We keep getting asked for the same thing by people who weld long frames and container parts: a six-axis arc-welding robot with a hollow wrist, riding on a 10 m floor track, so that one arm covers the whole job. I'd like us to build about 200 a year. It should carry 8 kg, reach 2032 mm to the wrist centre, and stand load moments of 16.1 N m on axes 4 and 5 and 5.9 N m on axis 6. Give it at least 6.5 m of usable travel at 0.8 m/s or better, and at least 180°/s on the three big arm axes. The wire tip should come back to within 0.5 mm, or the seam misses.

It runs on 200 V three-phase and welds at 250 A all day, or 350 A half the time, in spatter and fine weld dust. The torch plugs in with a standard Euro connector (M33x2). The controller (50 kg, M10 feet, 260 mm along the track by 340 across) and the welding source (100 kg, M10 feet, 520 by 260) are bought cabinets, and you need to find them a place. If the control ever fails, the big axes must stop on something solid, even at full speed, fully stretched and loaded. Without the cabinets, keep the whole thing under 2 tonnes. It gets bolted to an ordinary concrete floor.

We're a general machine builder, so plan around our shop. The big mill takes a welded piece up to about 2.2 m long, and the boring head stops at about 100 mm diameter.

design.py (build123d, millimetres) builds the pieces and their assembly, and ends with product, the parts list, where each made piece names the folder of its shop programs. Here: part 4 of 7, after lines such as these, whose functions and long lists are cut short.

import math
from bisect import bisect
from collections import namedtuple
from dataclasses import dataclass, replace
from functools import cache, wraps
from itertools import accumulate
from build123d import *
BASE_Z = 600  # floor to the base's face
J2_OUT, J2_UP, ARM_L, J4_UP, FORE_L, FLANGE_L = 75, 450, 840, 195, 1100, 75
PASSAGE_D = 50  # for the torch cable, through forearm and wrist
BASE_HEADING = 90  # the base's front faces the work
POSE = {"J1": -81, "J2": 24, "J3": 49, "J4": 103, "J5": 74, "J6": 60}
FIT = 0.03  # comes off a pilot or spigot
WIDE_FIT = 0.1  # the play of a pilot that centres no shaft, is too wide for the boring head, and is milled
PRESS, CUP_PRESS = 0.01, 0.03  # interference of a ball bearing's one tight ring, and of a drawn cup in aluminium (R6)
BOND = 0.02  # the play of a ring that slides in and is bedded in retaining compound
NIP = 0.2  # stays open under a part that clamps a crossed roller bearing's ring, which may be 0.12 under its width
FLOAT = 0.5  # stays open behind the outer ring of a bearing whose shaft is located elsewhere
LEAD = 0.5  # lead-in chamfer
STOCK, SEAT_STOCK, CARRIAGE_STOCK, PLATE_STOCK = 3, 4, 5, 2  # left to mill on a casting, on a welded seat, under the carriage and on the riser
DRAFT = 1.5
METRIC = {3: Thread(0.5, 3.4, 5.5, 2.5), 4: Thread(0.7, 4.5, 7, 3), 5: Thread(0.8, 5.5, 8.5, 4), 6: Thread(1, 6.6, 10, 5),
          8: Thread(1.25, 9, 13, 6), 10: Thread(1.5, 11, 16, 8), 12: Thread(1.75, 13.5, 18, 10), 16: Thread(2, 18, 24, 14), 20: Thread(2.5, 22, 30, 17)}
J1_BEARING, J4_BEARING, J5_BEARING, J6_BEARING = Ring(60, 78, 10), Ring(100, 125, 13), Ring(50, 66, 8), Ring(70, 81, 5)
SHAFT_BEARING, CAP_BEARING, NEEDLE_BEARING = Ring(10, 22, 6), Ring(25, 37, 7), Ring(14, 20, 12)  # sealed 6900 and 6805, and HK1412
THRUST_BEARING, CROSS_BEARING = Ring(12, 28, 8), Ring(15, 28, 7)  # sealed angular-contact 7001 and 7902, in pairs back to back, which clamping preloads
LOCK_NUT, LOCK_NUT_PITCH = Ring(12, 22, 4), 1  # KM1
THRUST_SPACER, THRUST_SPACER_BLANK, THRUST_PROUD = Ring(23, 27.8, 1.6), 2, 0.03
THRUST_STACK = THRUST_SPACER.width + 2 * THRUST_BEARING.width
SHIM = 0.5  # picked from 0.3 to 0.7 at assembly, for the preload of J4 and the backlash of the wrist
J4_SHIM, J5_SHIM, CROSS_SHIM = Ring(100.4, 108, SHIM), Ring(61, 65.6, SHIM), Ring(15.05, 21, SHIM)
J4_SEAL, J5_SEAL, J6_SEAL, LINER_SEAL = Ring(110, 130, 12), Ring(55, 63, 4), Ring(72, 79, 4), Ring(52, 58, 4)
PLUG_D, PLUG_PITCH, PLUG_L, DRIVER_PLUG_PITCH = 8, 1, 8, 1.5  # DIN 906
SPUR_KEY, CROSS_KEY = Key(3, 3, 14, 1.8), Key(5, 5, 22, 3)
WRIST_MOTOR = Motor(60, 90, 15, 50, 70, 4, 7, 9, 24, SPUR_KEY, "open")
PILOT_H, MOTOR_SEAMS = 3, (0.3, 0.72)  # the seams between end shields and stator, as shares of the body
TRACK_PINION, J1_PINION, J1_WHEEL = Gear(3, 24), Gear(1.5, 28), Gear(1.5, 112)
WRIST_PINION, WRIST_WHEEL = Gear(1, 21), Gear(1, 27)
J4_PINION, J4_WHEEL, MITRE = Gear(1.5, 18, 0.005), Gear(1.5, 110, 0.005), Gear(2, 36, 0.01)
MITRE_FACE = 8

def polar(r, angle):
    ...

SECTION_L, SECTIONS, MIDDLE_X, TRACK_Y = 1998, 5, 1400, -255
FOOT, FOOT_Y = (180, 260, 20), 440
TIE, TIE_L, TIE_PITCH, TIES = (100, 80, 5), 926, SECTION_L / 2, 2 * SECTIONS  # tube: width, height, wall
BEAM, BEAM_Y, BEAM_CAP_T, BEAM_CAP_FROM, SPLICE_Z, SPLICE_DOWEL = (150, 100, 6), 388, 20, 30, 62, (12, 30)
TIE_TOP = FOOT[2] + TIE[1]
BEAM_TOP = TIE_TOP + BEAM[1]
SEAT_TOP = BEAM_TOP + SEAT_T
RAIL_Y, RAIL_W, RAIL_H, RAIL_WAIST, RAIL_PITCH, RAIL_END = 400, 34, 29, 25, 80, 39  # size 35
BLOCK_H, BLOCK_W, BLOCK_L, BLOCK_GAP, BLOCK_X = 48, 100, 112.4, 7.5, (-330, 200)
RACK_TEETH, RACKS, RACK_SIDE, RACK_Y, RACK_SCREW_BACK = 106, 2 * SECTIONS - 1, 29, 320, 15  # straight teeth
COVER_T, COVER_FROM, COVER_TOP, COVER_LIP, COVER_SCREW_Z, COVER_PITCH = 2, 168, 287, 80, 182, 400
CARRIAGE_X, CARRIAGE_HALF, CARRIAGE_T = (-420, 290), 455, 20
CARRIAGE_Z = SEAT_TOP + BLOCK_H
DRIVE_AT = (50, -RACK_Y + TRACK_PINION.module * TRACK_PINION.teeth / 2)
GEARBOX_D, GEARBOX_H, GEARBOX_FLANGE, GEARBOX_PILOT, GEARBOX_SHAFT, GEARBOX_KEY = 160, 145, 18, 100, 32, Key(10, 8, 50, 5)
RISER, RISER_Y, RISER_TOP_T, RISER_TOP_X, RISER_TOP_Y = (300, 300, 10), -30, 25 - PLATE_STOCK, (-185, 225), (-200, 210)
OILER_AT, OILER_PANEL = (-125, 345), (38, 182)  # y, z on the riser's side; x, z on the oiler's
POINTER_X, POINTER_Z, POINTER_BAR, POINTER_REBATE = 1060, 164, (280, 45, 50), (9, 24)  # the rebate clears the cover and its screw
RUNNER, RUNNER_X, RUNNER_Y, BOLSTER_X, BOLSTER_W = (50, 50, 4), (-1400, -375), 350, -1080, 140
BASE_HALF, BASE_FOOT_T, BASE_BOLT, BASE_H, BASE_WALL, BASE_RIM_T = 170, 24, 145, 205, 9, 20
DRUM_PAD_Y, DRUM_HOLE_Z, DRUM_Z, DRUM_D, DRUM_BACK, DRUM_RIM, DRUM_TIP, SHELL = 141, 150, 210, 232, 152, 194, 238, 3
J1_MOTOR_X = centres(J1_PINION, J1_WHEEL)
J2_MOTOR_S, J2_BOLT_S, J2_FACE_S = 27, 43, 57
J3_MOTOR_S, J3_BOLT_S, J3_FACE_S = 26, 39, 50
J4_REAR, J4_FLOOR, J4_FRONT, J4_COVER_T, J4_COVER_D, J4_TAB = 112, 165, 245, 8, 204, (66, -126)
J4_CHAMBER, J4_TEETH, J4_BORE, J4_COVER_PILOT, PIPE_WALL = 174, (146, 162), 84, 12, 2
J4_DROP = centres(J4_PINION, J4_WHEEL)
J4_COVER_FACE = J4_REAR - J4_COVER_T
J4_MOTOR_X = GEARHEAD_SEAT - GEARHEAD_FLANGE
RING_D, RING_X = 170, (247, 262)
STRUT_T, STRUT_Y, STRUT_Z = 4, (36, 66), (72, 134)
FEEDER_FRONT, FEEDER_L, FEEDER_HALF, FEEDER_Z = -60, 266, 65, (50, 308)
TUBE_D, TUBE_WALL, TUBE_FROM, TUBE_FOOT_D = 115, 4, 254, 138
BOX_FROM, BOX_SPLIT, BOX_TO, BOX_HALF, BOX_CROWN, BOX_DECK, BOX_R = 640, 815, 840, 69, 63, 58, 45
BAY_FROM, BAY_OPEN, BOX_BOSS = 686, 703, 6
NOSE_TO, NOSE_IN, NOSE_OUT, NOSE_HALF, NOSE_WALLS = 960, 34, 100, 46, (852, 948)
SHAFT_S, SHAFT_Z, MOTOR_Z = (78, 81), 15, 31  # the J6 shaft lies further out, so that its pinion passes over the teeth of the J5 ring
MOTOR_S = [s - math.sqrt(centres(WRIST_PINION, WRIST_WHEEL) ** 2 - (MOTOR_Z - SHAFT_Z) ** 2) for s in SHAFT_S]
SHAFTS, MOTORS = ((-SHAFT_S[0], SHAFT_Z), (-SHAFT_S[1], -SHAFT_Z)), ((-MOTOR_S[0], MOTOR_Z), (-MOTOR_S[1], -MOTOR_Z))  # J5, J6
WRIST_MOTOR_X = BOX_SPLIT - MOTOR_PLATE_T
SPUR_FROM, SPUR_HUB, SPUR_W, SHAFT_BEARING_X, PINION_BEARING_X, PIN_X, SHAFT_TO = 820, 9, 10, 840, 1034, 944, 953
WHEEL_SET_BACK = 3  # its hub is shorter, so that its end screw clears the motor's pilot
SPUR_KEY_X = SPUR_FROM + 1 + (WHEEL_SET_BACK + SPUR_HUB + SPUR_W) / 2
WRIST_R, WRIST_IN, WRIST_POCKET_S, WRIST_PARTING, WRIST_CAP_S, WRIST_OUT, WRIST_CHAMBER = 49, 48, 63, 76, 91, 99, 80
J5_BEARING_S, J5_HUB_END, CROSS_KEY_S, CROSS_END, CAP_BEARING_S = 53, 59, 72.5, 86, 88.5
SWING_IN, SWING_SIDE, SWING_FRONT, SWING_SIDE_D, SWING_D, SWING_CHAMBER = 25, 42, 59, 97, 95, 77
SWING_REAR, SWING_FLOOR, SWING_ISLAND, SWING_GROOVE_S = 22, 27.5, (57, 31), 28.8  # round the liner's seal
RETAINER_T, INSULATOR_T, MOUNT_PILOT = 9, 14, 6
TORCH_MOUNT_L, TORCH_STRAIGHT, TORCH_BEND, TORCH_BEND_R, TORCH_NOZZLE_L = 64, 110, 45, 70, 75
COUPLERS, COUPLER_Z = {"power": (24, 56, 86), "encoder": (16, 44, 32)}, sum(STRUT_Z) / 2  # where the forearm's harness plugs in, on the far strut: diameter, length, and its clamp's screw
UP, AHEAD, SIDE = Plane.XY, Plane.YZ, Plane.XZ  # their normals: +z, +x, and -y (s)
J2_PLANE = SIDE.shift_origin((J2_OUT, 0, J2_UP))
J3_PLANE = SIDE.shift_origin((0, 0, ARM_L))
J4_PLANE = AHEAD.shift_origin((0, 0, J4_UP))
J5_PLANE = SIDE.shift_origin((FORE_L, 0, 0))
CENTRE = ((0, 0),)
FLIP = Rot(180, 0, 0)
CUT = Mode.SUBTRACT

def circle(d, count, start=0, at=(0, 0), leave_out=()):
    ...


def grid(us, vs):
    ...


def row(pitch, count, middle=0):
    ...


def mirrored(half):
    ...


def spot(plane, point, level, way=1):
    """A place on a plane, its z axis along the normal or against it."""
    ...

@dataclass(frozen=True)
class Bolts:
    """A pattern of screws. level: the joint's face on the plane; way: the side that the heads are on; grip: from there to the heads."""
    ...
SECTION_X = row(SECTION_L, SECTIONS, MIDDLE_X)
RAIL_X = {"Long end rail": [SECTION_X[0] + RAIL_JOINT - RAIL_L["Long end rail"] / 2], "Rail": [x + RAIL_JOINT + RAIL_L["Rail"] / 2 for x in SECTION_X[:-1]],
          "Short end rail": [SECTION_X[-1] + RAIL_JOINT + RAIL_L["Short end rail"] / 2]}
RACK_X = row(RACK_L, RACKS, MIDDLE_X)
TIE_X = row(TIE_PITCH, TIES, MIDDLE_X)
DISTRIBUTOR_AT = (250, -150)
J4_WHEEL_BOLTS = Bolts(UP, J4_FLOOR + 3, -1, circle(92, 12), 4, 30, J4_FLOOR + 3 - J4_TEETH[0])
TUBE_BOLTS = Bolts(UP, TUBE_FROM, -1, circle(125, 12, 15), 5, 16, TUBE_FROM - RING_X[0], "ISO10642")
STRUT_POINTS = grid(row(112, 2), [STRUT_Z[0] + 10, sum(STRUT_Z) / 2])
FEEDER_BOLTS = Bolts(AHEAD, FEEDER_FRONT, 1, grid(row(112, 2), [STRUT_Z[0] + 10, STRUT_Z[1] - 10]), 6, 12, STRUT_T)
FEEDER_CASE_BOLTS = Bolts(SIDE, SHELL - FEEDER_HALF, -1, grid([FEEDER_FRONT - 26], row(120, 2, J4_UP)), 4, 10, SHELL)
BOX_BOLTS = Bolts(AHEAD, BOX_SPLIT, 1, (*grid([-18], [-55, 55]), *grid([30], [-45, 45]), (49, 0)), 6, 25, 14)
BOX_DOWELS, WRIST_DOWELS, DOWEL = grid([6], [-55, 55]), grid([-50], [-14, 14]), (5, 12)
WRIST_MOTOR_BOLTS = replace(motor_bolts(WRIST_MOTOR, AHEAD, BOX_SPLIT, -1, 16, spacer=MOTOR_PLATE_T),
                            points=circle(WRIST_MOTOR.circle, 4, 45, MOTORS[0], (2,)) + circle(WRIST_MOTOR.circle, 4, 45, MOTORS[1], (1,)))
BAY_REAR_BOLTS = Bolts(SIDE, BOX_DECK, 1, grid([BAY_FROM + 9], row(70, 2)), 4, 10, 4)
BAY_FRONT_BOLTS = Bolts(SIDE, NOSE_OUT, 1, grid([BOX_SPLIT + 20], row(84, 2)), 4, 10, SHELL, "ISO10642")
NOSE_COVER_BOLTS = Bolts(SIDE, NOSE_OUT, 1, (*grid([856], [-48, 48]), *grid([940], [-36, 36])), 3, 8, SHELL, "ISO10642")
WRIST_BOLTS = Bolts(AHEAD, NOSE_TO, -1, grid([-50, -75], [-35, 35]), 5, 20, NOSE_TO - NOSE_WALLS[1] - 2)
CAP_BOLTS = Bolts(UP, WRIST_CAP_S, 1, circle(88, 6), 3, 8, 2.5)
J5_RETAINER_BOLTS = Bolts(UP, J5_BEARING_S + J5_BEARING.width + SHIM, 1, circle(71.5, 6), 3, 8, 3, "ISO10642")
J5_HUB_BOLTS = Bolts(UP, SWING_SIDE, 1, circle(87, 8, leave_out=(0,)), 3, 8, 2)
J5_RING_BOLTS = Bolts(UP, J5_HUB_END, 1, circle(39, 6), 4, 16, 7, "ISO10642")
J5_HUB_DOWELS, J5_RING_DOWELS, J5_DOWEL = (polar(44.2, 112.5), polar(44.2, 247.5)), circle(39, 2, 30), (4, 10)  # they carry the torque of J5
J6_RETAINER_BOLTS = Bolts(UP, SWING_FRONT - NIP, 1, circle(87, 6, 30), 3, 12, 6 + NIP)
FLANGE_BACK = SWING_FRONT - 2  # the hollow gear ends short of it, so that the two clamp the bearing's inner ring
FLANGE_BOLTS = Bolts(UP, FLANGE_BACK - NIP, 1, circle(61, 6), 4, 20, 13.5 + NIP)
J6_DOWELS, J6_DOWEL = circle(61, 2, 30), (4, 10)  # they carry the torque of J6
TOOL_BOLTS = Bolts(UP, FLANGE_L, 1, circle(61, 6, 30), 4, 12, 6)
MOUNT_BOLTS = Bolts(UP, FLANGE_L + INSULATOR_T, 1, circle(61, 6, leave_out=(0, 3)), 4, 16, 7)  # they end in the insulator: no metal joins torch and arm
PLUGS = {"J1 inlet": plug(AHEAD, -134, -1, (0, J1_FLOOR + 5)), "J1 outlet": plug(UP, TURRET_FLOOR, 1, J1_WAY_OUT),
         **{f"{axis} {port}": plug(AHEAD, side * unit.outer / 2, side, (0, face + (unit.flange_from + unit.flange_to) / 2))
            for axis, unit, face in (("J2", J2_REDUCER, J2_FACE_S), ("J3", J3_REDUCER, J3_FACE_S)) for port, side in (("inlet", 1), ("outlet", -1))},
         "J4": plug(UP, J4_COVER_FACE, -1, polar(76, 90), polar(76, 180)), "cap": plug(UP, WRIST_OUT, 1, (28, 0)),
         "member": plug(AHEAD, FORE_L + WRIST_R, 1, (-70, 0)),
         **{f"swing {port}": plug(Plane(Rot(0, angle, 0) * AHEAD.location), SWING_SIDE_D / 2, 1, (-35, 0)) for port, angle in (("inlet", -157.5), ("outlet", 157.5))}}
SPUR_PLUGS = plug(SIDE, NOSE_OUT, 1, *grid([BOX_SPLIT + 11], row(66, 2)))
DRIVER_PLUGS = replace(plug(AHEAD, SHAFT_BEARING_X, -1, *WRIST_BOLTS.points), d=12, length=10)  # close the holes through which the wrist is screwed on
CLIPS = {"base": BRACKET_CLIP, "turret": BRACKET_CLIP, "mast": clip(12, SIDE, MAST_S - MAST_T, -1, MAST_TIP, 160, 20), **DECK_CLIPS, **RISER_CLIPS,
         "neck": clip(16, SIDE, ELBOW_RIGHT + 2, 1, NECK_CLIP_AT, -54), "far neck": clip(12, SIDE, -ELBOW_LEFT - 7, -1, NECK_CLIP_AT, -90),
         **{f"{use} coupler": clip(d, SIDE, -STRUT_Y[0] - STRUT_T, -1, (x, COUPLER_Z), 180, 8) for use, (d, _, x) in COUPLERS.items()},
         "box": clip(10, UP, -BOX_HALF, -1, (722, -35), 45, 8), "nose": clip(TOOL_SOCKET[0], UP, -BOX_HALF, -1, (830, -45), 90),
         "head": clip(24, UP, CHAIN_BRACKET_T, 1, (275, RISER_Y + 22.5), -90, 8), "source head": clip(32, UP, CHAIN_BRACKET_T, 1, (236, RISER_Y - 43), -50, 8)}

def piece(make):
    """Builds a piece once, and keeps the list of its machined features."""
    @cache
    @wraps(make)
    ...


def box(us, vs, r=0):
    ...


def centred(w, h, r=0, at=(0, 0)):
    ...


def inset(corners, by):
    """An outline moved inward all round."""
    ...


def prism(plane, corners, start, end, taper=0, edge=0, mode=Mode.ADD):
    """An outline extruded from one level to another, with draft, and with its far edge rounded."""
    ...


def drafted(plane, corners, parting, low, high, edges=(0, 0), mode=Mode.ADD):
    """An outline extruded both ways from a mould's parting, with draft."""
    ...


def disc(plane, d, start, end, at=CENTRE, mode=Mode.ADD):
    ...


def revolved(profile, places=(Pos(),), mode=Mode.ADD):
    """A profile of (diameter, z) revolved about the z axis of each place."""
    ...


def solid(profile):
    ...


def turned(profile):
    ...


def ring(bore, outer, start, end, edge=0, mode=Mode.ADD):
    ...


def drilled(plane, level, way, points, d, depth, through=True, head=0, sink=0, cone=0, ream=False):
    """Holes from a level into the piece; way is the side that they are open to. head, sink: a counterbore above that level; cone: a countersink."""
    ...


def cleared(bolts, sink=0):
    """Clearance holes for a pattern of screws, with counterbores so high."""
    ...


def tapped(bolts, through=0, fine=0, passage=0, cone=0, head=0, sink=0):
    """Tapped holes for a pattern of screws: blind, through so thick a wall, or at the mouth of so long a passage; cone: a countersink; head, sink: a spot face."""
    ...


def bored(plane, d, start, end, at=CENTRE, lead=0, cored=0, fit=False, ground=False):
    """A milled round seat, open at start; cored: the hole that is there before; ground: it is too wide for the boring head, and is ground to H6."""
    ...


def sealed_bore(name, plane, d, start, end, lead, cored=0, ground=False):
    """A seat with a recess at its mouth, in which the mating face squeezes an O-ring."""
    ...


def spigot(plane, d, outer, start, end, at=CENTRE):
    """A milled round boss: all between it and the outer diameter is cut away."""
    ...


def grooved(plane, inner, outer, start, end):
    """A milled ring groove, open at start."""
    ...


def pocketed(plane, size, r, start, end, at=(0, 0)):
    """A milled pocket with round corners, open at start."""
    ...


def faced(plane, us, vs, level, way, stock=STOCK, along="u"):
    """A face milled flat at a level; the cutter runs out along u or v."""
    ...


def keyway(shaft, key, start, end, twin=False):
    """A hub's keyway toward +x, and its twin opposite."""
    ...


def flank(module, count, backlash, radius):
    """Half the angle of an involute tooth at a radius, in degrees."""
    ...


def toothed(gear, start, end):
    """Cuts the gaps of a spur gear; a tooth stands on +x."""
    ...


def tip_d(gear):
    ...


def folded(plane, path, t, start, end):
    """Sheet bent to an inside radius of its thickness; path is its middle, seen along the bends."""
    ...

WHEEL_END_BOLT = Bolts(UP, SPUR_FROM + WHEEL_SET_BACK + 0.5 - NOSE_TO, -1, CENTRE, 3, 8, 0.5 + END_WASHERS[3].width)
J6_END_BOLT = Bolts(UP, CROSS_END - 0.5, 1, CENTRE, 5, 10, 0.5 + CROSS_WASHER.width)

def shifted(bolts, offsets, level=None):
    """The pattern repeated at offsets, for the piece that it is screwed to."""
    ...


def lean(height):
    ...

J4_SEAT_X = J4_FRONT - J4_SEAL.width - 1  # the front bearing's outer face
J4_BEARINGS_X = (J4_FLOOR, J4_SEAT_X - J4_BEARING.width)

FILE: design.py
@piece
def make_j4_wheel():
    (start, end), nose, collar, shoulder = J4_TEETH, J4_WHEEL_BOLTS.level, J4_SEAL.bore, J4_FLOOR - SHIM
    with BuildPart() as wheel:
        turned([(J4_BORE, start, LEAD), (collar - 8, start), (collar - 8, J4_REAR + 2, LEAD), (collar, J4_REAR + 2, 1.5), (collar, start), (tip_d(J4_WHEEL), start, LEAD), (tip_d(J4_WHEEL), end, LEAD),
                (J4_SHIM.outer, end), (J4_SHIM.outer, shoulder), (J4_BEARING.bore, shoulder), (J4_BEARING.bore, nose, LEAD), (J4_BORE, nose)])
        drilled(UP, end, 1, circle(134, 16), 16, end - start)  # for lightness, and for the grease to pass
        toothed(J4_WHEEL, start, end)
        cleared(J4_WHEEL_BOLTS)
    return wheel.part


@piece
def make_j4_shim():
    with BuildPart() as shim:
        ring(*J4_SHIM[:2], 0, SHIM)
    return shim.part


@piece
def make_j4_spindle():
    """Its flange is the black ring in front of the gear case. The front bearing is pressed on; the rear one slides, for the shim to preload the pair."""
    nose, (back, front) = J4_WHEEL_BOLTS.level, RING_X
    with BuildPart() as spindle:
        turned([(J4_BORE, nose), (J4_BEARING.bore - PRESS, nose, LEAD), (J4_BEARING.bore - PRESS, J4_BEARINGS_X[1] - 2), (J4_BEARING.bore + PRESS, J4_BEARINGS_X[1]), (J4_BEARING.bore + PRESS, J4_SEAT_X),
                (J4_SEAL.bore, J4_SEAT_X, 1), (J4_SEAL.bore, back), (RING_D, back, LEAD), (RING_D, front, 3),
                (TUBE_FOOT_D, front, LEAD), (TUBE_FOOT_D, TUBE_FROM), (J4_BORE, TUBE_FROM, 1)])
        tapped(J4_WHEEL_BOLTS)
        cleared(TUBE_BOLTS)
    return spindle.part


PIPE_FROM = J4_COVER_FACE - 4


@piece
def make_guide_pipe():
    """Insulates the torch cable from the wrist motors' wires, and turns in the J4 cover"""
    with BuildPart() as pipe:
        ring(PASSAGE_D, PASSAGE_D + 2 * PIPE_WALL, 0, BOX_TO - 8 - PIPE_FROM)
    return pipe.part


COLLAR_X, COLLAR_W, COLLAR_EYE = 570, 14, (-35, 0)


@piece
def make_wire_collar():
    """Holds the wrist motors' wires to the guide pipe, at the end of the length in which they twist."""
    bore = PASSAGE_D + 2 * PIPE_WALL + 0.2
    with BuildPart() as collar:
        disc(UP, bore + 5, 0, COLLAR_W)
        disc(UP, 15, 0, COLLAR_W, [COLLAR_EYE])
        disc(UP, bore, 0, COLLAR_W, mode=CUT)
        disc(UP, 10, 0, COLLAR_W, [COLLAR_EYE], CUT)
    return collar.part


@piece
def make_strut():
    """One of the feeder's two perforated struts; z is measured from its middle."""
    (web, tip), half, middle = STRUT_Y, (STRUT_Z[1] - STRUT_Z[0]) / 2, sum(STRUT_Z) / 2
    back, front = FEEDER_FRONT + STRUT_T / 2, J4_COVER_FACE - STRUT_T / 2
    with BuildPart() as strut:
        folded(UP, [(back, tip), (back, web + STRUT_T / 2), (front, web + STRUT_T / 2), (front, tip)], STRUT_T, -half, half)
        disc(SIDE, 7, -web, -web - STRUT_T, grid(row(14, 9, (back + front) / 2), row(36, 2)), CUT)
        disc(AHEAD, 7, FEEDER_FRONT, J4_COVER_FACE, grid([STRUT_POINTS[-1][0]], row(middle - STRUT_POINTS[0][1], 3)), CUT)
        for use in COUPLERS:
            tapped(shifted(CLIPS[f"{use} coupler"].bolt, [(0, -middle)]), STRUT_T)
    return strut.part


@piece
def make_coupler(d, length):
    """Its mouth is z = 0, and its cable leaves at the other end"""
    with BuildPart() as coupler:
        revolved(solid([(d, 0, 1), (d, 12 - length), (0.75 * d, -length, 1)]))
    return coupler.part


FEEDER_PANEL, EURO_SOCKET = 12, (46, 8)
EURO_THREAD, EURO_PITCH, EURO_THREAD_L = 33, 2, 12  # the Euro torch connector's M33 x 2
EURO_FACE = FEEDER_FRONT + EURO_SOCKET[1]
TORCH_PLUG, SWIVEL, SWIVEL_JOURNAL = (44, 46), (32, 44), (24, 26)  # diameter, length
CABLE_SOCKET = (18, 25)  # in swivel and torch mount: it keeps bending away from the torch cable's terminals
LEADS_SOCKET = spot(AHEAD, (-26, 105), FEEDER_FRONT - FEEDER_L - 16, -1)  # on the arm's side, so that leads and wire conduit never cross
LEADS_TRUMPET = (26, 50, 70, 3)  # keeps the leads from kinking at their socket: bore, radius and angle of its flare, wall
WIRE_INLET = spot(J4_PLANE, (0, 0), FEEDER_FRONT - FEEDER_L, -1)


@piece
def make_feeder_case():
    front, (bore, flare, angle, wall) = FEEDER_FRONT - FEEDER_PANEL, LEADS_TRUMPET
    lip = CenterArc((bore / 2 + flare, -2), flare - wall / 2, 180, -angle)
    with BuildPart() as case:
        prism(AHEAD, box(row(2 * FEEDER_HALF, 2), FEEDER_Z, 22), front, FEEDER_FRONT - FEEDER_L, edge=6)
        prism(AHEAD, inset(box(row(2 * FEEDER_HALF, 2), FEEDER_Z, 22), SHELL), front, FEEDER_FRONT - FEEDER_L + 6, mode=CUT)
        prism(UP, centred(22, 40, 4, (front - 30, 0)), FEEDER_Z[1], FEEDER_Z[1] + 5, edge=2)  # the lid's catch
        prism(SIDE, box((FEEDER_FRONT - FEEDER_L, front), row(1.2, 2, FEEDER_Z[1] - 24)), FEEDER_HALF, FEEDER_HALF - 1, mode=CUT)  # its seam
        disc(SIDE, 5, FEEDER_HALF, FEEDER_HALF - 1, grid(row(16, 2, front - 78), [FEEDER_Z[0] + 26]), CUT)  # its hinge's rivets, which lie sunk
        revolved(solid([(34, -17), (34, 0, 2)]), [LEADS_SOCKET])
        with BuildSketch(Plane(LEADS_SOCKET * Plane.XZ.location)):
            SlotArc(lip, wall)
        revolve(axis=Axis(LEADS_SOCKET.position, Plane(LEADS_SOCKET).z_dir))
        cleared(FEEDER_CASE_BOLTS)
    return case.part


@piece
def make_feeder_drive():
    """Front panel with the Euro torch socket, and behind it the four-roll drive with its motor."""
    back = FEEDER_FRONT - FEEDER_PANEL
    with BuildPart() as drive:
        prism(AHEAD, box(row(2 * FEEDER_HALF, 2), FEEDER_Z, 22), back, FEEDER_FRONT, edge=2)
        disc(J4_PLANE, EURO_SOCKET[0], FEEDER_FRONT, EURO_FACE)
        revolved(solid([(EURO_THREAD, EURO_FACE), (EURO_THREAD, EURO_FACE + EURO_THREAD_L, 1)]), [J4_PLANE.location])
        prism(SIDE, box((back - 150, back), row(120, 2, J4_UP)), -20, -10)
        disc(SIDE, 37, -10, 8, grid(row(56, 2, back - 75), row(38, 2, J4_UP)))
        disc(SIDE, 90, 6 - FEEDER_HALF, -20, [(back - 75, J4_UP - 10)])
        prism(SIDE, box((back - 24, back), row(150, 2, J4_UP)), FEEDER_CASE_BOLTS.level, FEEDER_CASE_BOLTS.level + 8)
        tapped(FEEDER_CASE_BOLTS, 8)
        tapped(FEEDER_BOLTS, FEEDER_PANEL)
    return drive.part


# ---------------------------------------------------------------- forearm
def box_section(deck, wall=0):
    """The section of the motor box: flat toward the motors, round on the other side, with draft from z = 0."""
    half, crown = BOX_HALF - wall, BOX_CROWN - wall
    return mirrored([(-deck - lean(half), 0, 0), (-deck, half, 5), (crown - lean(half), half, BOX_R - wall), (crown, 0, 0)])


@cache
def forearm_skin():
    with BuildPart() as skin:
        prism(AHEAD, box_section(BOX_DECK + 2), BOX_FROM, BOX_SPLIT + 6)
        revolved(solid([(TUBE_D - 2, BOX_FROM), (TUBE_D + 22, BOX_FROM + 20), (200, BOX_FROM + 34), (200, BOX_SPLIT + 6)]), [AHEAD.location], Mode.INTERSECT)
        revolved(solid([(TUBE_FOOT_D + 4, TUBE_FROM - 6), (TUBE_FOOT_D + 4, TUBE_FROM + 9), (TUBE_D + 6, TUBE_FROM + 12), (TUBE_D, TUBE_FROM + 20), (TUBE_D, BOX_FROM + 30)]), [AHEAD.location])
        drafted(UP, box((TUBE_FROM - 4, BOX_SPLIT + 4), (-120, 120)), 0, -100, 100, mode=Mode.INTERSECT)
    return skin.part


@cache
def forearm_room():
    """The core, with prints at both ends and through the motors' window."""
    bore, motors = TUBE_D - 2 * TUBE_WALL, MOTOR_Z + WRIST_MOTOR.side / 2 + 2
    with BuildPart() as room:
        prism(AHEAD, box_section(BOX_DECK - 8, TUBE_WALL), BOX_FROM, BOX_SPLIT - 17)
        revolved(solid([(bore - 2, BOX_FROM + 3), (bore + 22, BOX_FROM + 24), (190, BOX_FROM + 39), (190, BOX_SPLIT)]), [AHEAD.location], Mode.INTERSECT)
        revolved(solid([(bore, TUBE_FROM - 60), (bore, BOX_FROM + 10), (bore - 14, BOX_FROM + 30), (80, BOX_FROM + 45), (80, BOX_SPLIT + 60)]), [AHEAD.location])
        revolved(solid([(22, -BOX_HALF), (14, BOX_BOSS - BOX_HALF)]), [Pos(*CLIPS["box"].bolt.points[0])], CUT)
        drafted(UP, box((BAY_OPEN, BOX_SPLIT + 60), (-100, WRIST_MOTOR.side / 2 - MOTOR_S[0] + 3), 6), 0, -motors, motors)
        drafted(UP, box((TUBE_FROM - 55, BOX_SPLIT + 50), (-120, 120)), 0, -100, 100, mode=Mode.INTERSECT)
    return room.part


@piece
def make_forearm():
    with BuildPart() as forearm:
        add(forearm_skin())
        add(forearm_room(), mode=CUT)
        faced(AHEAD, row(146, 2), row(146, 2), TUBE_FROM, -1, 4)
        spigot(AHEAD, TUBE_FOOT_D - WIDE_FIT, TUBE_FOOT_D + 10, TUBE_FROM, TUBE_FROM + 12)
        tapped(TUBE_BOLTS.on(AHEAD), 14)
        faced(AHEAD, row(130, 2), row(142, 2), BOX_SPLIT, 1, 4)
        tapped(BOX_BOLTS)
        drilled(AHEAD, BOX_SPLIT, 1, BOX_DOWELS, DOWEL[0], DOWEL[1] / 2, through=False, ream=True)
        faced(SIDE, (BOX_FROM, BOX_SPLIT), row(142, 2), BOX_DECK, 1, 14, "v")  # with the stub of the casting's gate
        tapped(BAY_REAR_BOLTS, 9)
        tapped(CLIPS["box"].bolt, BOX_BOSS)
    return forearm.part


NOSE_SIDE = mirrored([(BOX_SPLIT - 6, BOX_HALF, 0), (BOX_TO + 4, BOX_HALF, 40), (NOSE_TO + 6, NOSE_HALF - 1, 0)])
NOSE_FLUTES = grid([BOX_TO - 6], row(12, 2, -47))


@cache
def nose_skin():
    with BuildPart() as skin:
        prism(SIDE, NOSE_SIDE, -BOX_CROWN - 5, NOSE_OUT + 6)
        prism(AHEAD, box_section(NOSE_OUT + 2), BOX_SPLIT - 6, NOSE_TO + 6, mode=Mode.INTERSECT)
        drafted(UP, [(BOX_SPLIT - 4, -120), (NOSE_TO + 4, -120), (NOSE_TO + 4, 1 - NOSE_IN), (BOX_TO + 4, 1 - NOSE_IN, 8), (BOX_TO - 3, BOX_CROWN + 1, 20), (BOX_SPLIT - 4, BOX_CROWN + 1)], 0, -80, 80, mode=Mode.INTERSECT)
        for at in NOSE_FLUTES:
            prism(UP, centred(22, 6, 2.5, at), BOX_HALF + 1, BOX_HALF - 2, 15, mode=CUT)
    return skin.part


@cache
def nose_room():
    """The core round the drive shafts, with its print through the side window."""
    rear, front = NOSE_WALLS
    with BuildPart() as room:
        prism(SIDE, mirrored([(rear, 61, 6), (front, 42, 6)]), NOSE_IN + 4, NOSE_OUT - 8)
        drafted(UP, box((rear + 10, front - 12), (-NOSE_OUT - 50, -NOSE_OUT + 12), 3), 0, -30, 30)
    return room.part


@piece
def make_nose():
    """The forearm's end housing: it carries both wrist motors, their spur gears and the wrist."""
    seat = SHAFT_BEARING_X + SHAFT_BEARING.width + FLOAT
    with BuildPart() as nose:
        add(nose_skin())
        add(nose_room(), mode=CUT)
        faced(AHEAD, (-NOSE_OUT - 5, BOX_CROWN + 1), row(142, 2), BOX_SPLIT, -1, 4)
        faced(AHEAD, (-NOSE_OUT - 5, 2 - NOSE_IN), row(100, 2), NOSE_TO, 1, 4, "v")
        faced(SIDE, (BOX_SPLIT, NOSE_TO), row(142, 2), NOSE_OUT, 1, 4)
        bored(AHEAD, PASSAGE_D + 4.1, BOX_SPLIT, BOX_TO - 8, lead=LEAD)
        bored(AHEAD, PASSAGE_D, BOX_TO - 8, BOX_TO + 8)
        bored(AHEAD, WRIST_MOTOR.pilot, BOX_SPLIT, BOX_SPLIT + PILOT_H + 1, MOTORS, LEAD, fit=True)
        bored(AHEAD, WRIST_MOTOR.pilot - 6, BOX_SPLIT + PILOT_H + 1, SHAFT_BEARING_X, MOTORS)
        bored(AHEAD, tip_d(WRIST_WHEEL) + 3, BOX_SPLIT, SHAFT_BEARING_X, SHAFTS)
        bored(AHEAD, SHAFT_BEARING.outer, SHAFT_BEARING_X, seat, SHAFTS, LEAD, fit=True)
        drilled(AHEAD, seat, -1, SHAFTS, 18, NOSE_WALLS[0] - seat + 1)
        drilled(AHEAD, NOSE_TO, 1, SHAFTS, LOCK_NUT.outer + 2, NOSE_TO - NOSE_WALLS[1] + 1, through=False)
        drilled(AHEAD, NOSE_TO - WRIST_BOLTS.grip, -1, WRIST_BOLTS.points, METRIC[WRIST_BOLTS.d].clear, WRIST_BOLTS.grip, head=DRIVER_PLUGS.d - DRIVER_PLUG_PITCH, sink=NOSE_TO - WRIST_BOLTS.grip - BOX_SPLIT)
        tapped(DRIVER_PLUGS, NOSE_WALLS[0] - SHAFT_BEARING_X, DRIVER_PLUG_PITCH)  # the counterbores run on through the rear wall, for the driver
        cleared(BOX_BOLTS, 16)
        tapped(WRIST_MOTOR_BOLTS)
        tapped(SPUR_PLUGS, fine=PLUG_PITCH, passage=24)
        tapped(BAY_FRONT_BOLTS)
        tapped(CLIPS["nose"].bolt)
        tapped(NOSE_COVER_BOLTS, 9)
        drilled(AHEAD, BOX_SPLIT, -1, BOX_DOWELS, DOWEL[0], DOWEL[1] / 2 + 1, through=False, ream=True)
        drilled(AHEAD, NOSE_TO, 1, WRIST_DOWELS, DOWEL[0], DOWEL[1] / 2 + 1, through=False, ream=True)
    return nose.part


@piece
def make_motor_plate():
    """Lies on sealant under both wrist motors, and closes the grease chamber of their spur gears"""
    with BuildPart() as plate:
        prism(AHEAD, box((LEAD - NOSE_OUT, WRIST_MOTOR.side / 2 - MOTOR_S[0]), row(2 * MOTOR_Z + WRIST_MOTOR.side, 2), 5), WRIST_MOTOR_X, BOX_SPLIT)
        disc(AHEAD, WRIST_MOTOR.pilot + 0.3, WRIST_MOTOR_X, BOX_SPLIT, MOTORS, CUT)
        disc(AHEAD, METRIC[WRIST_MOTOR.screw].clear, WRIST_MOTOR_X, BOX_SPLIT, WRIST_MOTOR_BOLTS.points, CUT)
    return plate.part


BAY_TO = BOX_SPLIT + 30


@piece
def make_motor_cover():
    """It is bedded on a bead of sealant, which also fills its gap to the nose, and keeps weld dust from the motors' plugs."""
    top = NOSE_OUT + SHELL
    with BuildPart() as cover:
        prism(SIDE, box((BAY_FROM, BAY_TO + 20), row(2 * BOX_HALF, 2), 10), BOX_DECK, top, edge=6)
        prism(SIDE, box((BAY_FROM + SHELL, BAY_TO + 30), row(2 * (BOX_HALF - SHELL), 2), 7), BOX_DECK, NOSE_OUT, edge=3, mode=CUT)
        prism(UP, [(BOX_SPLIT - 0.4, 0), (BOX_SPLIT - 0.4, -NOSE_OUT), (BAY_TO, -NOSE_OUT), (BAY_TO, -top - 1), (BAY_TO + 40, -top - 1), (BAY_TO + 40, 0)], -80, 80, mode=CUT)
        disc(SIDE, 14, BOX_DECK, top - 2, BAY_REAR_BOLTS.points)
        cleared(BAY_REAR_BOLTS, top)
        cleared(BAY_FRONT_BOLTS)
    return cover.part


@piece
def make_nose_cover():
    with BuildPart() as cover:
        prism(SIDE, mirrored([(BAY_TO + 1, BOX_HALF - 5, 4), (NOSE_TO - 3, NOSE_HALF - 3, 8)]), NOSE_OUT, NOSE_OUT + SHELL)
        cleared(NOSE_COVER_BOLTS)
    return cover.part


def wrist_gear(gear, bore):
    """A keyed spur gear. An end screw keeps the wheel on its shaft, and a set screw over the key the pinion."""
    hub = gear.module * gear.teeth - 3
    start, end = (0, SPUR_HUB + SPUR_W + 0.5) if gear == WRIST_PINION else (WHEEL_SET_BACK, SPUR_HUB + SPUR_W + 1)
    with BuildPart() as part:
        turned([(bore, start, 0.3), (hub, start, 0.3), (hub, SPUR_HUB), (tip_d(gear), SPUR_HUB, 0.3), (tip_d(gear), SPUR_HUB + SPUR_W, 0.3), (13, SPUR_HUB + SPUR_W), (13, end), (bore, end)])
        keyway(bore, SPUR_KEY, start - 1, end + 1)
        toothed(gear, SPUR_HUB, SPUR_HUB + SPUR_W)
        if gear == WRIST_PINION:
            tapped(Bolts(AHEAD, hub / 2, 1, ((0, SPUR_HUB / 2),), 4, 5, 0), (hub - bore) / 2 + 1)
    return part.part


@piece
def make_wrist_pinion():
    return wrist_gear(WRIST_PINION, WRIST_MOTOR.shaft)


@piece
def make_wrist_wheel():
    return wrist_gear(WRIST_WHEEL, SHAFT_BEARING.bore)


@piece
def make_drive_shaft():
    """Along z from the wrist member's rear face; its socket is pinned to the hypoid pinion."""
    d, end, shoulder = SHAFT_BEARING.bore, WHEEL_END_BOLT.level, SHAFT_BEARING_X + SHAFT_BEARING.width - NOSE_TO
    mouth = SHAFT_TO - NOSE_TO
    with BuildPart() as shaft:
        turned(solid([(d - 0.01, end, LEAD), (d - 0.01, shoulder), (13, shoulder), (16, shoulder + 3), (16, mouth, LEAD)]))
        drilled(UP, mouth, 1, CENTRE, d, 17, through=False, ream=True)
        drilled(UP, mouth, 1, CENTRE, d - 1, 85, through=False)  # for lightness
        drilled(AHEAD, 8, 1, [(0, PIN_X - NOSE_TO)], 3, 16, ream=True)
        pocketed(AHEAD, (SPUR_KEY.width, SPUR_KEY.length), SPUR_KEY.width / 2, d / 2, d / 2 - SPUR_KEY.depth, (0, SPUR_KEY_X - NOSE_TO))
        tapped(WHEEL_END_BOLT)
    return shaft.part


# ---------------------------------------------------------------- wrist
@cache
def wrist_member_casting():
    with BuildPart() as member:
        side = mirrored([(NOSE_TO - 30, NOSE_HALF + 2, 0), (FORE_L - 75, NOSE_HALF - 5, 150), (FORE_L - 22, WRIST_R, 60), (FORE_L + WRIST_R, WRIST_R, WRIST_R - 0.5)])
        drafted(SIDE, side, WRIST_PARTING, WRIST_IN - 2, WRIST_OUT, (3, 9))
        neck = prism(UP, [(NOSE_TO - 30, -NOSE_IN), (NOSE_TO + 18, -NOSE_IN, 20), (NOSE_TO + 48, -WRIST_IN - 4), (NOSE_TO - 30, -WRIST_IN - 4)], -NOSE_HALF, NOSE_HALF, mode=Mode.PRIVATE)
        add(neck & prism(SIDE, box((NOSE_TO - 20, FORE_L), row(2 * NOSE_HALF - 13, 2)), WRIST_IN + 5, NOSE_IN - 1, DRAFT, mode=Mode.PRIVATE))
        drafted(SIDE, box((NOSE_TO - STOCK, FORE_L + 80), (-80, 80)), WRIST_PARTING, 0, 120, mode=Mode.INTERSECT)
        prism(SIDE, box((NOSE_TO + 19, FORE_L - 44), row(66, 2), 12), NOSE_IN - 1, WRIST_POCKET_S, 3, 3, CUT)  # for lightness
    return member.part


@piece
def make_wrist_member():
    seat, needles = J5_RETAINER_BOLTS.level, PINION_BEARING_X - 1
    with BuildPart() as member:
        add(wrist_member_casting())
        faced(AHEAD, (-WRIST_OUT - 1, 1 - NOSE_IN), row(100, 2), NOSE_TO, -1, along="v")
        bored(J5_PLANE, 170, WRIST_IN - 2, WRIST_IN)
        bored(J5_PLANE, 2 * WRIST_R + 2, WRIST_OUT, WRIST_CAP_S)
        sealed_bore("Cap", J5_PLANE, WRIST_CHAMBER, WRIST_CAP_S, seat, 0.3)
        bored(J5_PLANE, J5_BEARING.outer, seat, J5_BEARING_S - SHIM, lead=0.3, fit=True)
        bored(J5_PLANE, J5_SEAL.outer, J5_BEARING_S - SHIM, WRIST_IN, fit=True)
        drilled(AHEAD, needles, -1, SHAFTS, NEEDLE_BEARING.outer - CUP_PRESS, NEEDLE_BEARING.width + 1, False, NEEDLE_BEARING.outer + 1, needles - NOSE_TO, ream=True)
        drilled(AHEAD, needles, -1, SHAFTS, NEEDLE_BEARING.bore + 1, FORE_L - needles - 30)
        bored(AHEAD, THRUST_BEARING.outer, NOSE_TO, NOSE_TO + THRUST_STACK - THRUST_PROUD, SHAFTS, 0.3, fit=True)
        tapped(PLUGS["member"], 10, PLUG_PITCH)
        tapped(WRIST_BOLTS)
        drilled(AHEAD, NOSE_TO, -1, WRIST_DOWELS, DOWEL[0], DOWEL[1] / 2, through=False, ream=True)
        tapped(CAP_BOLTS.on(J5_PLANE))
        tapped(J5_RETAINER_BOLTS.on(J5_PLANE))
    return member.part


@piece
def make_thrust_spacer():
    """Fitted between the nose and the outer rings of a hypoid pinion's bearings"""
    with BuildPart() as spacer:
        ring(*THRUST_SPACER[:2], 0, THRUST_SPACER.width)
    return spacer.part


@piece
def make_wrist_cap():
    s, d, seat, floor = WRIST_CAP_S, WRIST_CHAMBER - FIT, CAP_BEARING.outer + BOND, CAP_BEARING_S + CAP_BEARING.width + 0.5
    with BuildPart() as cap:
        turned([(0, floor), (seat, floor), (seat, CAP_BEARING_S, LEAD), (d, CAP_BEARING_S, LEAD), (d, s), (2 * WRIST_R - 1, s), (2 * WRIST_R - 1, s + 4), (d - 6, WRIST_OUT), (0, WRIST_OUT)])
        cleared(CAP_BOLTS, 6)
        tapped(PLUGS["cap"], WRIST_OUT - CAP_BEARING_S, PLUG_PITCH)
    return cap.part


@piece
def make_j5_shim():
    """One lies on each side of the J5 bearing: what one gains the other loses."""
    with BuildPart() as shim:
        ring(*J5_SHIM[:2], 0, SHIM)
    return shim.part


@piece
def make_j5_retainer():
    """Only its land bears, on the shim: under its screws it stands off the wrist member."""
    start, end = J5_RETAINER_BOLTS.level, J5_RETAINER_BOLTS.level + J5_RETAINER_BOLTS.grip
    with BuildPart() as retainer:
        turned([(J5_SHIM.bore, start), (J5_SHIM.outer, start), (J5_SHIM.outer, start + NIP), (WRIST_CHAMBER - 0.2, start + NIP, 0.3), (WRIST_CHAMBER - 0.2, end), (J5_SHIM.bore, end, 0.3)])
        cleared(J5_RETAINER_BOLTS)
    return retainer.part


SWING_PILOT = (80, 1.5)


@piece
def make_j5_hub():
    s, pilot, lip = SWING_SIDE, SWING_SIDE - SWING_PILOT[1] + 0.2, J5_HUB_END - 2 * CROSS_BEARING.width
    with BuildPart() as hub:
        turned([(24, s), (SWING_CHAMBER - 1, s), (SWING_CHAMBER - 1, pilot), (SWING_PILOT[0] - FIT, pilot, 0.3), (SWING_PILOT[0] - FIT, s), (SWING_SIDE_D, s), (SWING_SIDE_D, WRIST_IN - 1, 0.3),
                (J5_SEAL.bore, WRIST_IN - 1), (J5_SEAL.bore, J5_BEARING_S, LEAD), (J5_BEARING.bore, J5_BEARING_S), (J5_BEARING.bore, J5_HUB_END, LEAD),
                (CROSS_BEARING.outer - PRESS, J5_HUB_END, LEAD), (CROSS_BEARING.outer - PRESS, lip), (24, lip)])
        cleared(J5_HUB_BOLTS, WRIST_IN - 1 - s - J5_HUB_BOLTS.grip)
        tapped(J5_RING_BOLTS)
        drilled(UP, WRIST_IN - 1, 1, J5_HUB_DOWELS, J5_DOWEL[0], WRIST_IN - 1 - s, ream=True)
        drilled(UP, J5_HUB_END, 1, J5_RING_DOWELS, J5_DOWEL[0], J5_DOWEL[1] / 2, through=False, ream=True)
    return hub.part


@cache
def swing_casting():
    with BuildPart() as swing:
        revolved(solid([(SWING_SIDE_D - 10, SWING_IN - 2), (SWING_SIDE_D, SWING_IN + 3), (SWING_SIDE_D, SWING_SIDE + 6)]), [SIDE.location])
        revolved(solid([(SWING_D - 13, SWING_REAR - 0.5), (SWING_D, SWING_IN + 3), (SWING_D, SWING_FRONT + 6)]), [AHEAD.location])
        inner = SWING_IN - 1.5
        drafted(UP, [(-60, -inner), (SWING_REAR, -inner, 2), (SWING_REAR, 60), (SWING_FRONT + 3.5, 60), (SWING_FRONT + 3.5, -SWING_SIDE - 3.5), (-60, -SWING_SIDE - 3.5)], 0, -60, 60, mode=Mode.INTERSECT)
    return swing.part

@piece
def make_swing_body():
    island, floor = SWING_ISLAND
    with BuildPart() as swing:
        add(swing_casting())
        bored(SIDE, SWING_SIDE_D + 2, SWING_SIDE + 4, SWING_SIDE)
        bored(SIDE, SWING_PILOT[0], SWING_SIDE, SWING_SIDE - SWING_PILOT[1], lead=0.3, fit=True)
        bored(SIDE, SWING_CHAMBER, SWING_SIDE - SWING_PILOT[1], floor)
        grooved(SIDE, island, SWING_CHAMBER, floor, SWING_GROOVE_S)  # for the cross gear's teeth
        faced(AHEAD, row(98, 2), row(98, 2), SWING_FRONT - NIP, 1, 4)
        bored(AHEAD, J6_BEARING.outer, SWING_FRONT - NIP, SWING_FRONT - J6_BEARING.width, lead=0.3, fit=True)
        bored(AHEAD, SWING_CHAMBER + 0.5, SWING_FRONT - J6_BEARING.width, SWING_FLOOR)
        bored(AHEAD, LINER_SEAL.outer, SWING_FLOOR, SWING_FLOOR - LINER_SEAL.width, lead=0.3, fit=True)
        bored(AHEAD, LINER_SEAL.bore + 1, SWING_FLOOR - LINER_SEAL.width, SWING_REAR - 2)
        tapped(J5_HUB_BOLTS.on(SIDE))
        drilled(SIDE, SWING_SIDE, 1, J5_HUB_DOWELS, J5_DOWEL[0], J5_DOWEL[1] / 2, through=False, ream=True)
        for port in ("inlet", "outlet"):
            tapped(PLUGS[f"swing {port}"], 11, PLUG_PITCH)
        tapped(J6_RETAINER_BOLTS.on(AHEAD))
    return swing.part


MITRE_R = MITRE.module * MITRE.teeth / 2
MITRE_TOE = 1 - MITRE_FACE / (MITRE_R * math.sqrt(2))  # the teeth's inner end, as a share of the cone distance
MITRE_HEEL, MITRE_ADDENDUM, MITRE_ROOT = 1.1, 0.8 * MITRE.module, 0.6  # where a gap runs out; stub teeth; the root's depth in half widths


def on_heel(height, across=0):
    """A point on a mitre gear's back cone, so high over the pitch circle; the cones' apex is the origin."""
    return Vector(MITRE_R + height / math.sqrt(2), across, MITRE_R - height / math.sqrt(2))


def mitre_gap():
    """Half the width of a gap at five heights, from root to tip, after the spur gear of the back cone."""
    m, count = MITRE.module, MITRE.teeth * math.sqrt(2)
    heights = [m * k for k in (-0.7, -0.3, 0.1, 0.5, 0.9)]
    return [(h, (m * count / 2 + h) * math.radians(180 / count - flank(m, count, MITRE.backlash, m * count / 2 + h))) for h in heights]


def mitre_rim():
    """The blank's profile from the toe's root over its tip to the heel's tip."""
    tip, root = on_heel(MITRE_ADDENDUM), on_heel(-1.6 * MITRE.module)
    return [(2 * p.X, p.Z) for p in (root * MITRE_TOE, tip * MITRE_TOE, tip)]


def mitre_teeth():
    """Straight bevel teeth with round roots; a gap lies on +x."""
    left, right = ([on_heel(h, way * w) for h, w in mitre_gap()] for way in (1, -1))
    root = on_heel(mitre_gap()[0][0] - MITRE_ROOT * mitre_gap()[0][1])
    with BuildPart(mode=Mode.PRIVATE) as gap:
        ends = []
        for share in (MITRE_TOE - 0.04, MITRE_HEEL):
            with BuildLine(mode=Mode.PRIVATE) as section:
                ThreePointArc(*(p * share for p in left[::2]))
                Line(left[-1] * share, right[-1] * share)
                ThreePointArc(*(p * share for p in right[::-2]))
                ThreePointArc(right[0] * share, root * share, left[0] * share)
            ends.append(Face(section.wire()))
        loft(ends, ruled=True)
    with PolarLocations(0, MITRE.teeth):
        add(gap.part, mode=CUT)


@piece
def make_cross_gear():
    """The mitre gear on the J5 axis, with its stem."""
    rim, d, lip = mitre_rim(), CROSS_BEARING.bore, J5_HUB_END - 2 * CROSS_BEARING.width
    with BuildPart() as gear:
        turned([(0, SWING_SIDE - 5.5), (48, SWING_SIDE - 5.5, 1), (48, rim[0][1]), *rim, (rim[-1][0], SWING_SIDE - 0.5), (23, SWING_SIDE - 0.5), (23, lip - SHIM), (d, lip - SHIM), (d, J6_END_BOLT.level, LEAD), (0, J6_END_BOLT.level)])
        mitre_teeth()
        tapped(J6_END_BOLT)
        for side in (1, -1):
            pocketed(AHEAD, (CROSS_KEY.width, CROSS_KEY.length), CROSS_KEY.width / 2, side * d / 2, side * (d / 2 - CROSS_KEY.depth), (0, CROSS_KEY_S))
    return gear.part


@piece
def make_hollow_gear():
    """The mitre gear on the J6 axis, bored for the torch cable."""
    rim, shoulder = mitre_rim(), SWING_FRONT - J6_BEARING.width
    with BuildPart() as gear:
        turned([(PASSAGE_D + 4, rim[0][1], 0.3), *rim, (rim[-1][0], shoulder, 0.3), (J6_BEARING.bore, shoulder), (J6_BEARING.bore, FLANGE_BOLTS.level, 0.3),
                (PASSAGE_D, FLANGE_BOLTS.level), (PASSAGE_D, LINER_TO), (PASSAGE_D + 4, LINER_TO)])
        mitre_teeth()
        tapped(FLANGE_BOLTS)
        drilled(UP, FLANGE_BOLTS.level, 1, J6_DOWELS, J6_DOWEL[0], J6_DOWEL[1] / 2, through=False, ream=True)
    return gear.part


LINER_TO, LINER_D = 43, PASSAGE_D + 4.03  # pressed into the hollow gear


@piece
def make_wrist_liner():
    """Carries the passage on from the hollow gear through the rear seal, whose lip runs on it"""
    d, toe = LINER_D, mitre_rim()[0][1]
    with BuildPart() as liner:
        turned([(PASSAGE_D, SWING_REAR + 1, 0.4), (LINER_SEAL.bore, SWING_REAR + 1, 0.3), (LINER_SEAL.bore, toe), (d, toe), (d, LINER_TO, LEAD), (PASSAGE_D, LINER_TO)])
    return liner.part


TOOL_DOWEL_AT, MOUNT_DOWEL_AT, TOOL_DOWEL = (polar(30.5, 15),), (polar(30.5, 195),), (3, 16)


@piece
def make_flange():
    with BuildPart() as flange:
        turned([(PASSAGE_D, FLANGE_BACK), (J6_BEARING.bore - FIT, FLANGE_BACK, 0.3), (J6_BEARING.bore - FIT, SWING_FRONT), (J6_SEAL.bore, SWING_FRONT), (J6_SEAL.bore, FLANGE_L, LEAD), (PASSAGE_D, FLANGE_L, LEAD)])
        cleared(FLANGE_BOLTS, FLANGE_L - FLANGE_BOLTS.level - FLANGE_BOLTS.grip)
        tapped(TOOL_BOLTS)
        drilled(UP, FLANGE_L, 1, TOOL_DOWEL_AT, TOOL_DOWEL[0], 5, through=False, ream=True)
        drilled(UP, FLANGE_BACK, -1, J6_DOWELS, J6_DOWEL[0], J6_DOWEL[1] / 2 + LEAD, through=False, ream=True)
    return flange.part


@piece
def make_j6_retainer():
    end = SWING_FRONT + RETAINER_T
    with BuildPart() as retainer:
        turned([(SWING_CHAMBER + 0.5, SWING_FRONT), (SWING_D, SWING_FRONT), (SWING_D, end, LEAD), (J6_SEAL.outer, end, 0.3), (J6_SEAL.outer, end - J6_SEAL.width - 0.5), (SWING_CHAMBER + 0.5, end - J6_SEAL.width - 0.5)])
        cleared(J6_RETAINER_BOLTS, RETAINER_T + NIP - J6_RETAINER_BOLTS.grip)
    return retainer.part


# ---------------------------------------------------------------- torch
@piece
def make_insulator():
    end = FLANGE_L + INSULATOR_T
    with BuildPart() as insulator:
        turned([(42, FLANGE_L - 3), (PASSAGE_D - 0.1, FLANGE_L - 3, LEAD), (PASSAGE_D - 0.1, FLANGE_L), (J6_SEAL.bore, FLANGE_L), (J6_SEAL.bore, end, LEAD),
                (PASSAGE_D, end, 0.3), (PASSAGE_D, end - MOUNT_PILOT), (42, end - MOUNT_PILOT, LEAD)])
        cleared(TOOL_BOLTS, INSULATOR_T - TOOL_BOLTS.grip)
        tapped(MOUNT_BOLTS)
        drilled(UP, end, 1, TOOL_DOWEL_AT + MOUNT_DOWEL_AT, TOOL_DOWEL[0] + 0.2, INSULATOR_T)
    return insulator.part


TORCH_FROM = FLANGE_L + INSULATOR_T
NECK_FROM = TORCH_FROM + TORCH_MOUNT_L
TORCH_SOCKET = spot(AHEAD, (0, NECK_FROM - 30), 31)  # the collision switch's
TORCH_OUTLET = Pos(0, 29, TORCH_FROM + 26) * Rot(-45, 0, 0)  # where the torch cable's two control cores come out as its lead
NECK_END = Pos(TORCH_BEND_R, 0, NECK_FROM + TORCH_STRAIGHT) * Rot(0, TORCH_BEND, 0) * Pos(-TORCH_BEND_R, 0, 0)


@piece
def make_torch_mount():
    """The collision mount, with its switch inside and the torch cable's socket behind."""
    seat, pilot = MOUNT_BOLTS.level + MOUNT_BOLTS.grip, TORCH_FROM - MOUNT_PILOT + 0.5
    with BuildPart() as mount:
        revolved([(8, FLANGE_L), (41.5, FLANGE_L, LEAD), (41.5, pilot), (PASSAGE_D - 0.1, pilot, LEAD), (PASSAGE_D - 0.1, TORCH_FROM), (J6_SEAL.bore, TORCH_FROM), (J6_SEAL.bore, seat, LEAD),
                  (52, seat), (52, NECK_FROM - 18), (38, NECK_FROM), (20, NECK_FROM), (20, NECK_FROM - 25), (8, NECK_FROM - 25)])
        revolved(solid([(CABLE_SOCKET[0] + 4, FLANGE_L), (CABLE_SOCKET[0], FLANGE_L + 2), (CABLE_SOCKET[0], FLANGE_L + CABLE_SOCKET[1])]), mode=CUT)
        disc(Plane(TORCH_SOCKET), 11, -8, 0)
        disc(Plane(TORCH_OUTLET), 6, -10, 0)
        disc(UP, METRIC[4].clear, TORCH_FROM, seat, MOUNT_BOLTS.points, CUT)
        disc(UP, TOOL_DOWEL[0], TORCH_FROM - 5, TORCH_FROM, MOUNT_DOWEL_AT)
    return mount.part


@piece
def make_torch_plug():
    """The torch cable's Euro plug. It is the fixed half of a swivel that passes current, gas and wire."""
    (d, length), (journal, deep) = TORCH_PLUG, SWIVEL_JOURNAL
    with BuildPart() as torch_plug:
        revolved([(EURO_THREAD, 0, LEAD), (d, 0, 1), (d, length / 2, 1), (d - 6, length / 2), (d - 8, length, 1), (journal + 2 * FIT, length), (journal + 2 * FIT, length - deep),
                  (8, length - deep), (8, EURO_THREAD_L + EURO_PITCH), (EURO_THREAD, EURO_THREAD_L + EURO_PITCH)])
    return torch_plug.part


@piece
def make_torch_swivel():
    """The half that turns with the cable, and so takes the twist of J4 and J6 out of it. The plug's mouth is z = 0."""
    (d, length), (journal, deep), (bore, seat) = SWIVEL, SWIVEL_JOURNAL, CABLE_SOCKET
    with BuildPart() as swivel:
        revolved([(8, FIT - deep), (journal, FIT - deep, LEAD), (journal, FIT), (d, FIT), (d - 2, length, 2),
                  (bore, length, 2), (bore, length - seat), (8, length - seat)])
    return swivel.part


@piece
def make_torch_neck():
    with BuildPart() as neck:
        with BuildLine(Plane.XZ) as path:
            straight = Line((0, NECK_FROM - 25), (0, NECK_FROM + TORCH_STRAIGHT))
            CenterArc((TORCH_BEND_R, NECK_FROM + TORCH_STRAIGHT), TORCH_BEND_R, 180, -TORCH_BEND)
        with BuildSketch(UP.offset(NECK_FROM - 25)):
            Circle(10)
            Circle(3, mode=CUT)
        sweep(path=path.line)
        ring(19, 32, NECK_FROM, NECK_FROM + 35, 0.4)  # union nut
    return neck.part


@piece
def make_torch_nozzle():
    """Gas nozzle, with diffuser and contact tip inside."""
    end = TORCH_NOZZLE_L
    with BuildPart() as nozzle:
        revolved([(1.4, 0), (25, 0, 1), (25, end - 22), (18, end), (15, end), (21, end - 22), (21, 22), (12, 22), (12, end - 30), (8, end - 30), (6, end - 1), (1.4, end - 1)])
    return nozzle.part


# ---------------------------------------------------------------- places
def turn(angle):
    return Rot(0, 0, angle)


def meshing(gear, angle, toward, mate):
    """The angle of a mate that lies in the direction toward from a gear standing at that angle."""
    return toward + 180 + (180 + (toward - angle) * gear.teeth) / mate.teeth


def at(place, x=0, y=0, z=0):
    return [round(v, 3) for v in (place * Pos(x, y, z)).position]


def way(place, x=0, y=0, z=0):
    return [round(v, 6) for v in ((place * Pos(x, y, z)).position - place.position).normalized()]


TRACK = Pos(0, TRACK_Y, 0)
SIDES = [TRACK, TRACK * Pos(2 * MIDDLE_X, 0, 0) * turn(180)]  # the far side is the near one turned round
TIE_PLACES = [TRACK * Pos(x, 0, TIE_TOP - TIE[1] / 2) for x in TIE_X]
FEET = [TRACK * Pos(x, 0, 0) * turn(angle) * Pos(0, -FOOT_Y) for x in TIE_X for angle in (0, 180)]
BEAMS = [TRACK * Pos(x, 0, 0) * turn(angle) * Pos(0, -BEAM_Y, BEAM_TOP - BEAM[1] / 2) for x in SECTION_X for angle in (0, 180)]
BEAM_CAPS = {end: [TRACK * Pos(x, y) * turn(angle) * Pos(SECTION_L / 2, 0) for x, y in grid(SECTION_X, row(2 * BEAM_Y, 2))] for end, angle in (("rear", 180), ("front", 0))}
SPLICE_DOWELS = [place * spot(AHEAD, (0, SPLICE_Z), -SPLICE_DOWEL[1] / 2) for place in BEAM_CAPS["front"][:-2]]  # near and far in turn
RAIL_SEATS = [TRACK * Pos(x, 0, 0) * turn(angle) * Pos(0, -RAIL_Y, SEAT_TOP) for x in SECTION_X for angle in (0, 180)]
RAILS = {name: [side * Pos(x, -RAIL_Y, SEAT_TOP) for side in SIDES for x in middles] for name, middles in RAIL_X.items()}
RACK_SEATS, RACK_PLACES, RACK_SCREW_PLACES = ([TRACK * Pos(x, -RACK_Y, SEAT_TOP) for x in middles] for middles in (TIE_X, RACK_X, row(TIE_PITCH, RACKS, MIDDLE_X)))
COVERS = [side * Pos(x, -BEAM_Y - BEAM[0] / 2, COVER_SCREW_Z) for side in SIDES for x in SECTION_X]
POSTS = [side * Pos(TIE_X[0], 0, TIE_TOP) for side in SIDES]
TRAYS = [Pos(x, RISER_Y, TIE_TOP) for x in SECTION_X[1:]]
POINTER = TRACK * Pos(POINTER_X, -BEAM_Y - BEAM[0] / 2, POINTER_Z)
CARRIAGE = TRACK * Pos(0, 0, CARRIAGE_Z)
BLOCKS = [CARRIAGE * Pos(x, y) for x, y in grid((*BLOCK_X, BOLSTER_X), row(2 * RAIL_Y, 2))]
DRIVE = CARRIAGE * Pos(*DRIVE_AT, CARRIAGE_T)
DRIVE_OUT = DRIVE * turn(270 + math.degrees((MIDDLE_X - DRIVE_AT[0]) / (TRACK_PINION.module * TRACK_PINION.teeth / 2)))
GUARD = CARRIAGE * Pos(*DRIVE_AT, -CARRIAGE_STOCK)
OILER = Pos(RISER[0] / 2, *OILER_AT)
DISTRIBUTOR = CARRIAGE * Pos(*DISTRIBUTOR_AT, CARRIAGE_T)
STAND = Pos(0, 0, BASE_Z)

BASE = STAND * turn(BASE_HEADING)
TURRET = BASE * turn(POSE["J1"])
ARM = TURRET * Pos(J2_OUT, 0, J2_UP) * Rot(0, POSE["J2"], 0)
ELBOW = ARM * Pos(0, 0, ARM_L) * Rot(0, POSE["J3"], 0)
FORE = ELBOW * Pos(0, 0, J4_UP) * Rot(POSE["J4"], 0, 0)
SWING = FORE * Pos(FORE_L, 0, 0) * Rot(0, POSE["J5"], 0)
TOOL = SWING * Rot(POSE["J6"], 0, 0) * AHEAD.location

# Each joint's axis as z, on the link before it and on the link after it.
J2_IN, J2_ON = TURRET * J2_PLANE.location, ARM * SIDE.location
J3_IN, J3_ON = ARM * J3_PLANE.location, ELBOW * SIDE.location
J4_IN, J4_ON = ELBOW * J4_PLANE.location, FORE * AHEAD.location
J5_IN, J5_ON = FORE * J5_PLANE.location, SWING * SIDE.location
J6_IN = SWING * AHEAD.location
SWIVEL_PLACE = J4_IN * Pos(0, 0, EURO_FACE + TORCH_PLUG[1])
CROSS = J5_ON * turn(180 - POSE["J6"] - 180 / MITRE.teeth)
GEARHEAD = J4_IN * Pos(0, -J4_DROP)
GEARHEAD_OUT = GEARHEAD * turn(meshing(J4_WHEEL, POSE["J4"], -90, J4_PINION))
WRIST_SHAFTS = [J4_ON * Pos(*p, NOSE_TO) * turn(180) for p in SHAFTS]
MOTOR_PLACES = {"Track": DRIVE * Pos(0, 0, GEARBOX_H) * turn(180) * FLIP, "J1": BASE * Pos(J1_MOTOR_X, 0, BASE_H) * turn(180), "J2": J2_IN * Pos(0, 0, J2_MOTOR_S) * turn(180),
                "J3": J3_ON * Pos(0, 0, J3_MOTOR_S), "J4": GEARHEAD * Pos(0, 0, J4_MOTOR_X) * turn(-90), "J5": J4_ON * Pos(*MOTORS[0], WRIST_MOTOR_X), "J6": J4_ON * Pos(*MOTORS[1], WRIST_MOTOR_X)}
ROTORS = {**MOTOR_PLACES, "J1": BASE * Pos(J1_MOTOR_X, 0, BASE_H) * turn(meshing(J1_WHEEL, 0, 0, J1_PINION)),
          **{axis: MOTOR_PLACES[axis] * turn(meshing(WRIST_WHEEL, 180, math.degrees(math.atan2(m[1] - s[1], m[0] - s[0])), WRIST_PINION)) for axis, m, s in zip(("J5", "J6"), MOTORS, SHAFTS)}}
WRIST_AXES = ("J5", "J6")
SHAFT_BEARINGS = [shaft * Pos(0, 0, SHAFT_BEARING_X - NOSE_TO) for shaft in WRIST_SHAFTS]
THRUST_BEARINGS = [shaft * Pos(0, 0, THRUST_SPACER.width + k * THRUST_BEARING.width) for shaft in WRIST_SHAFTS for k in (1, 0)]
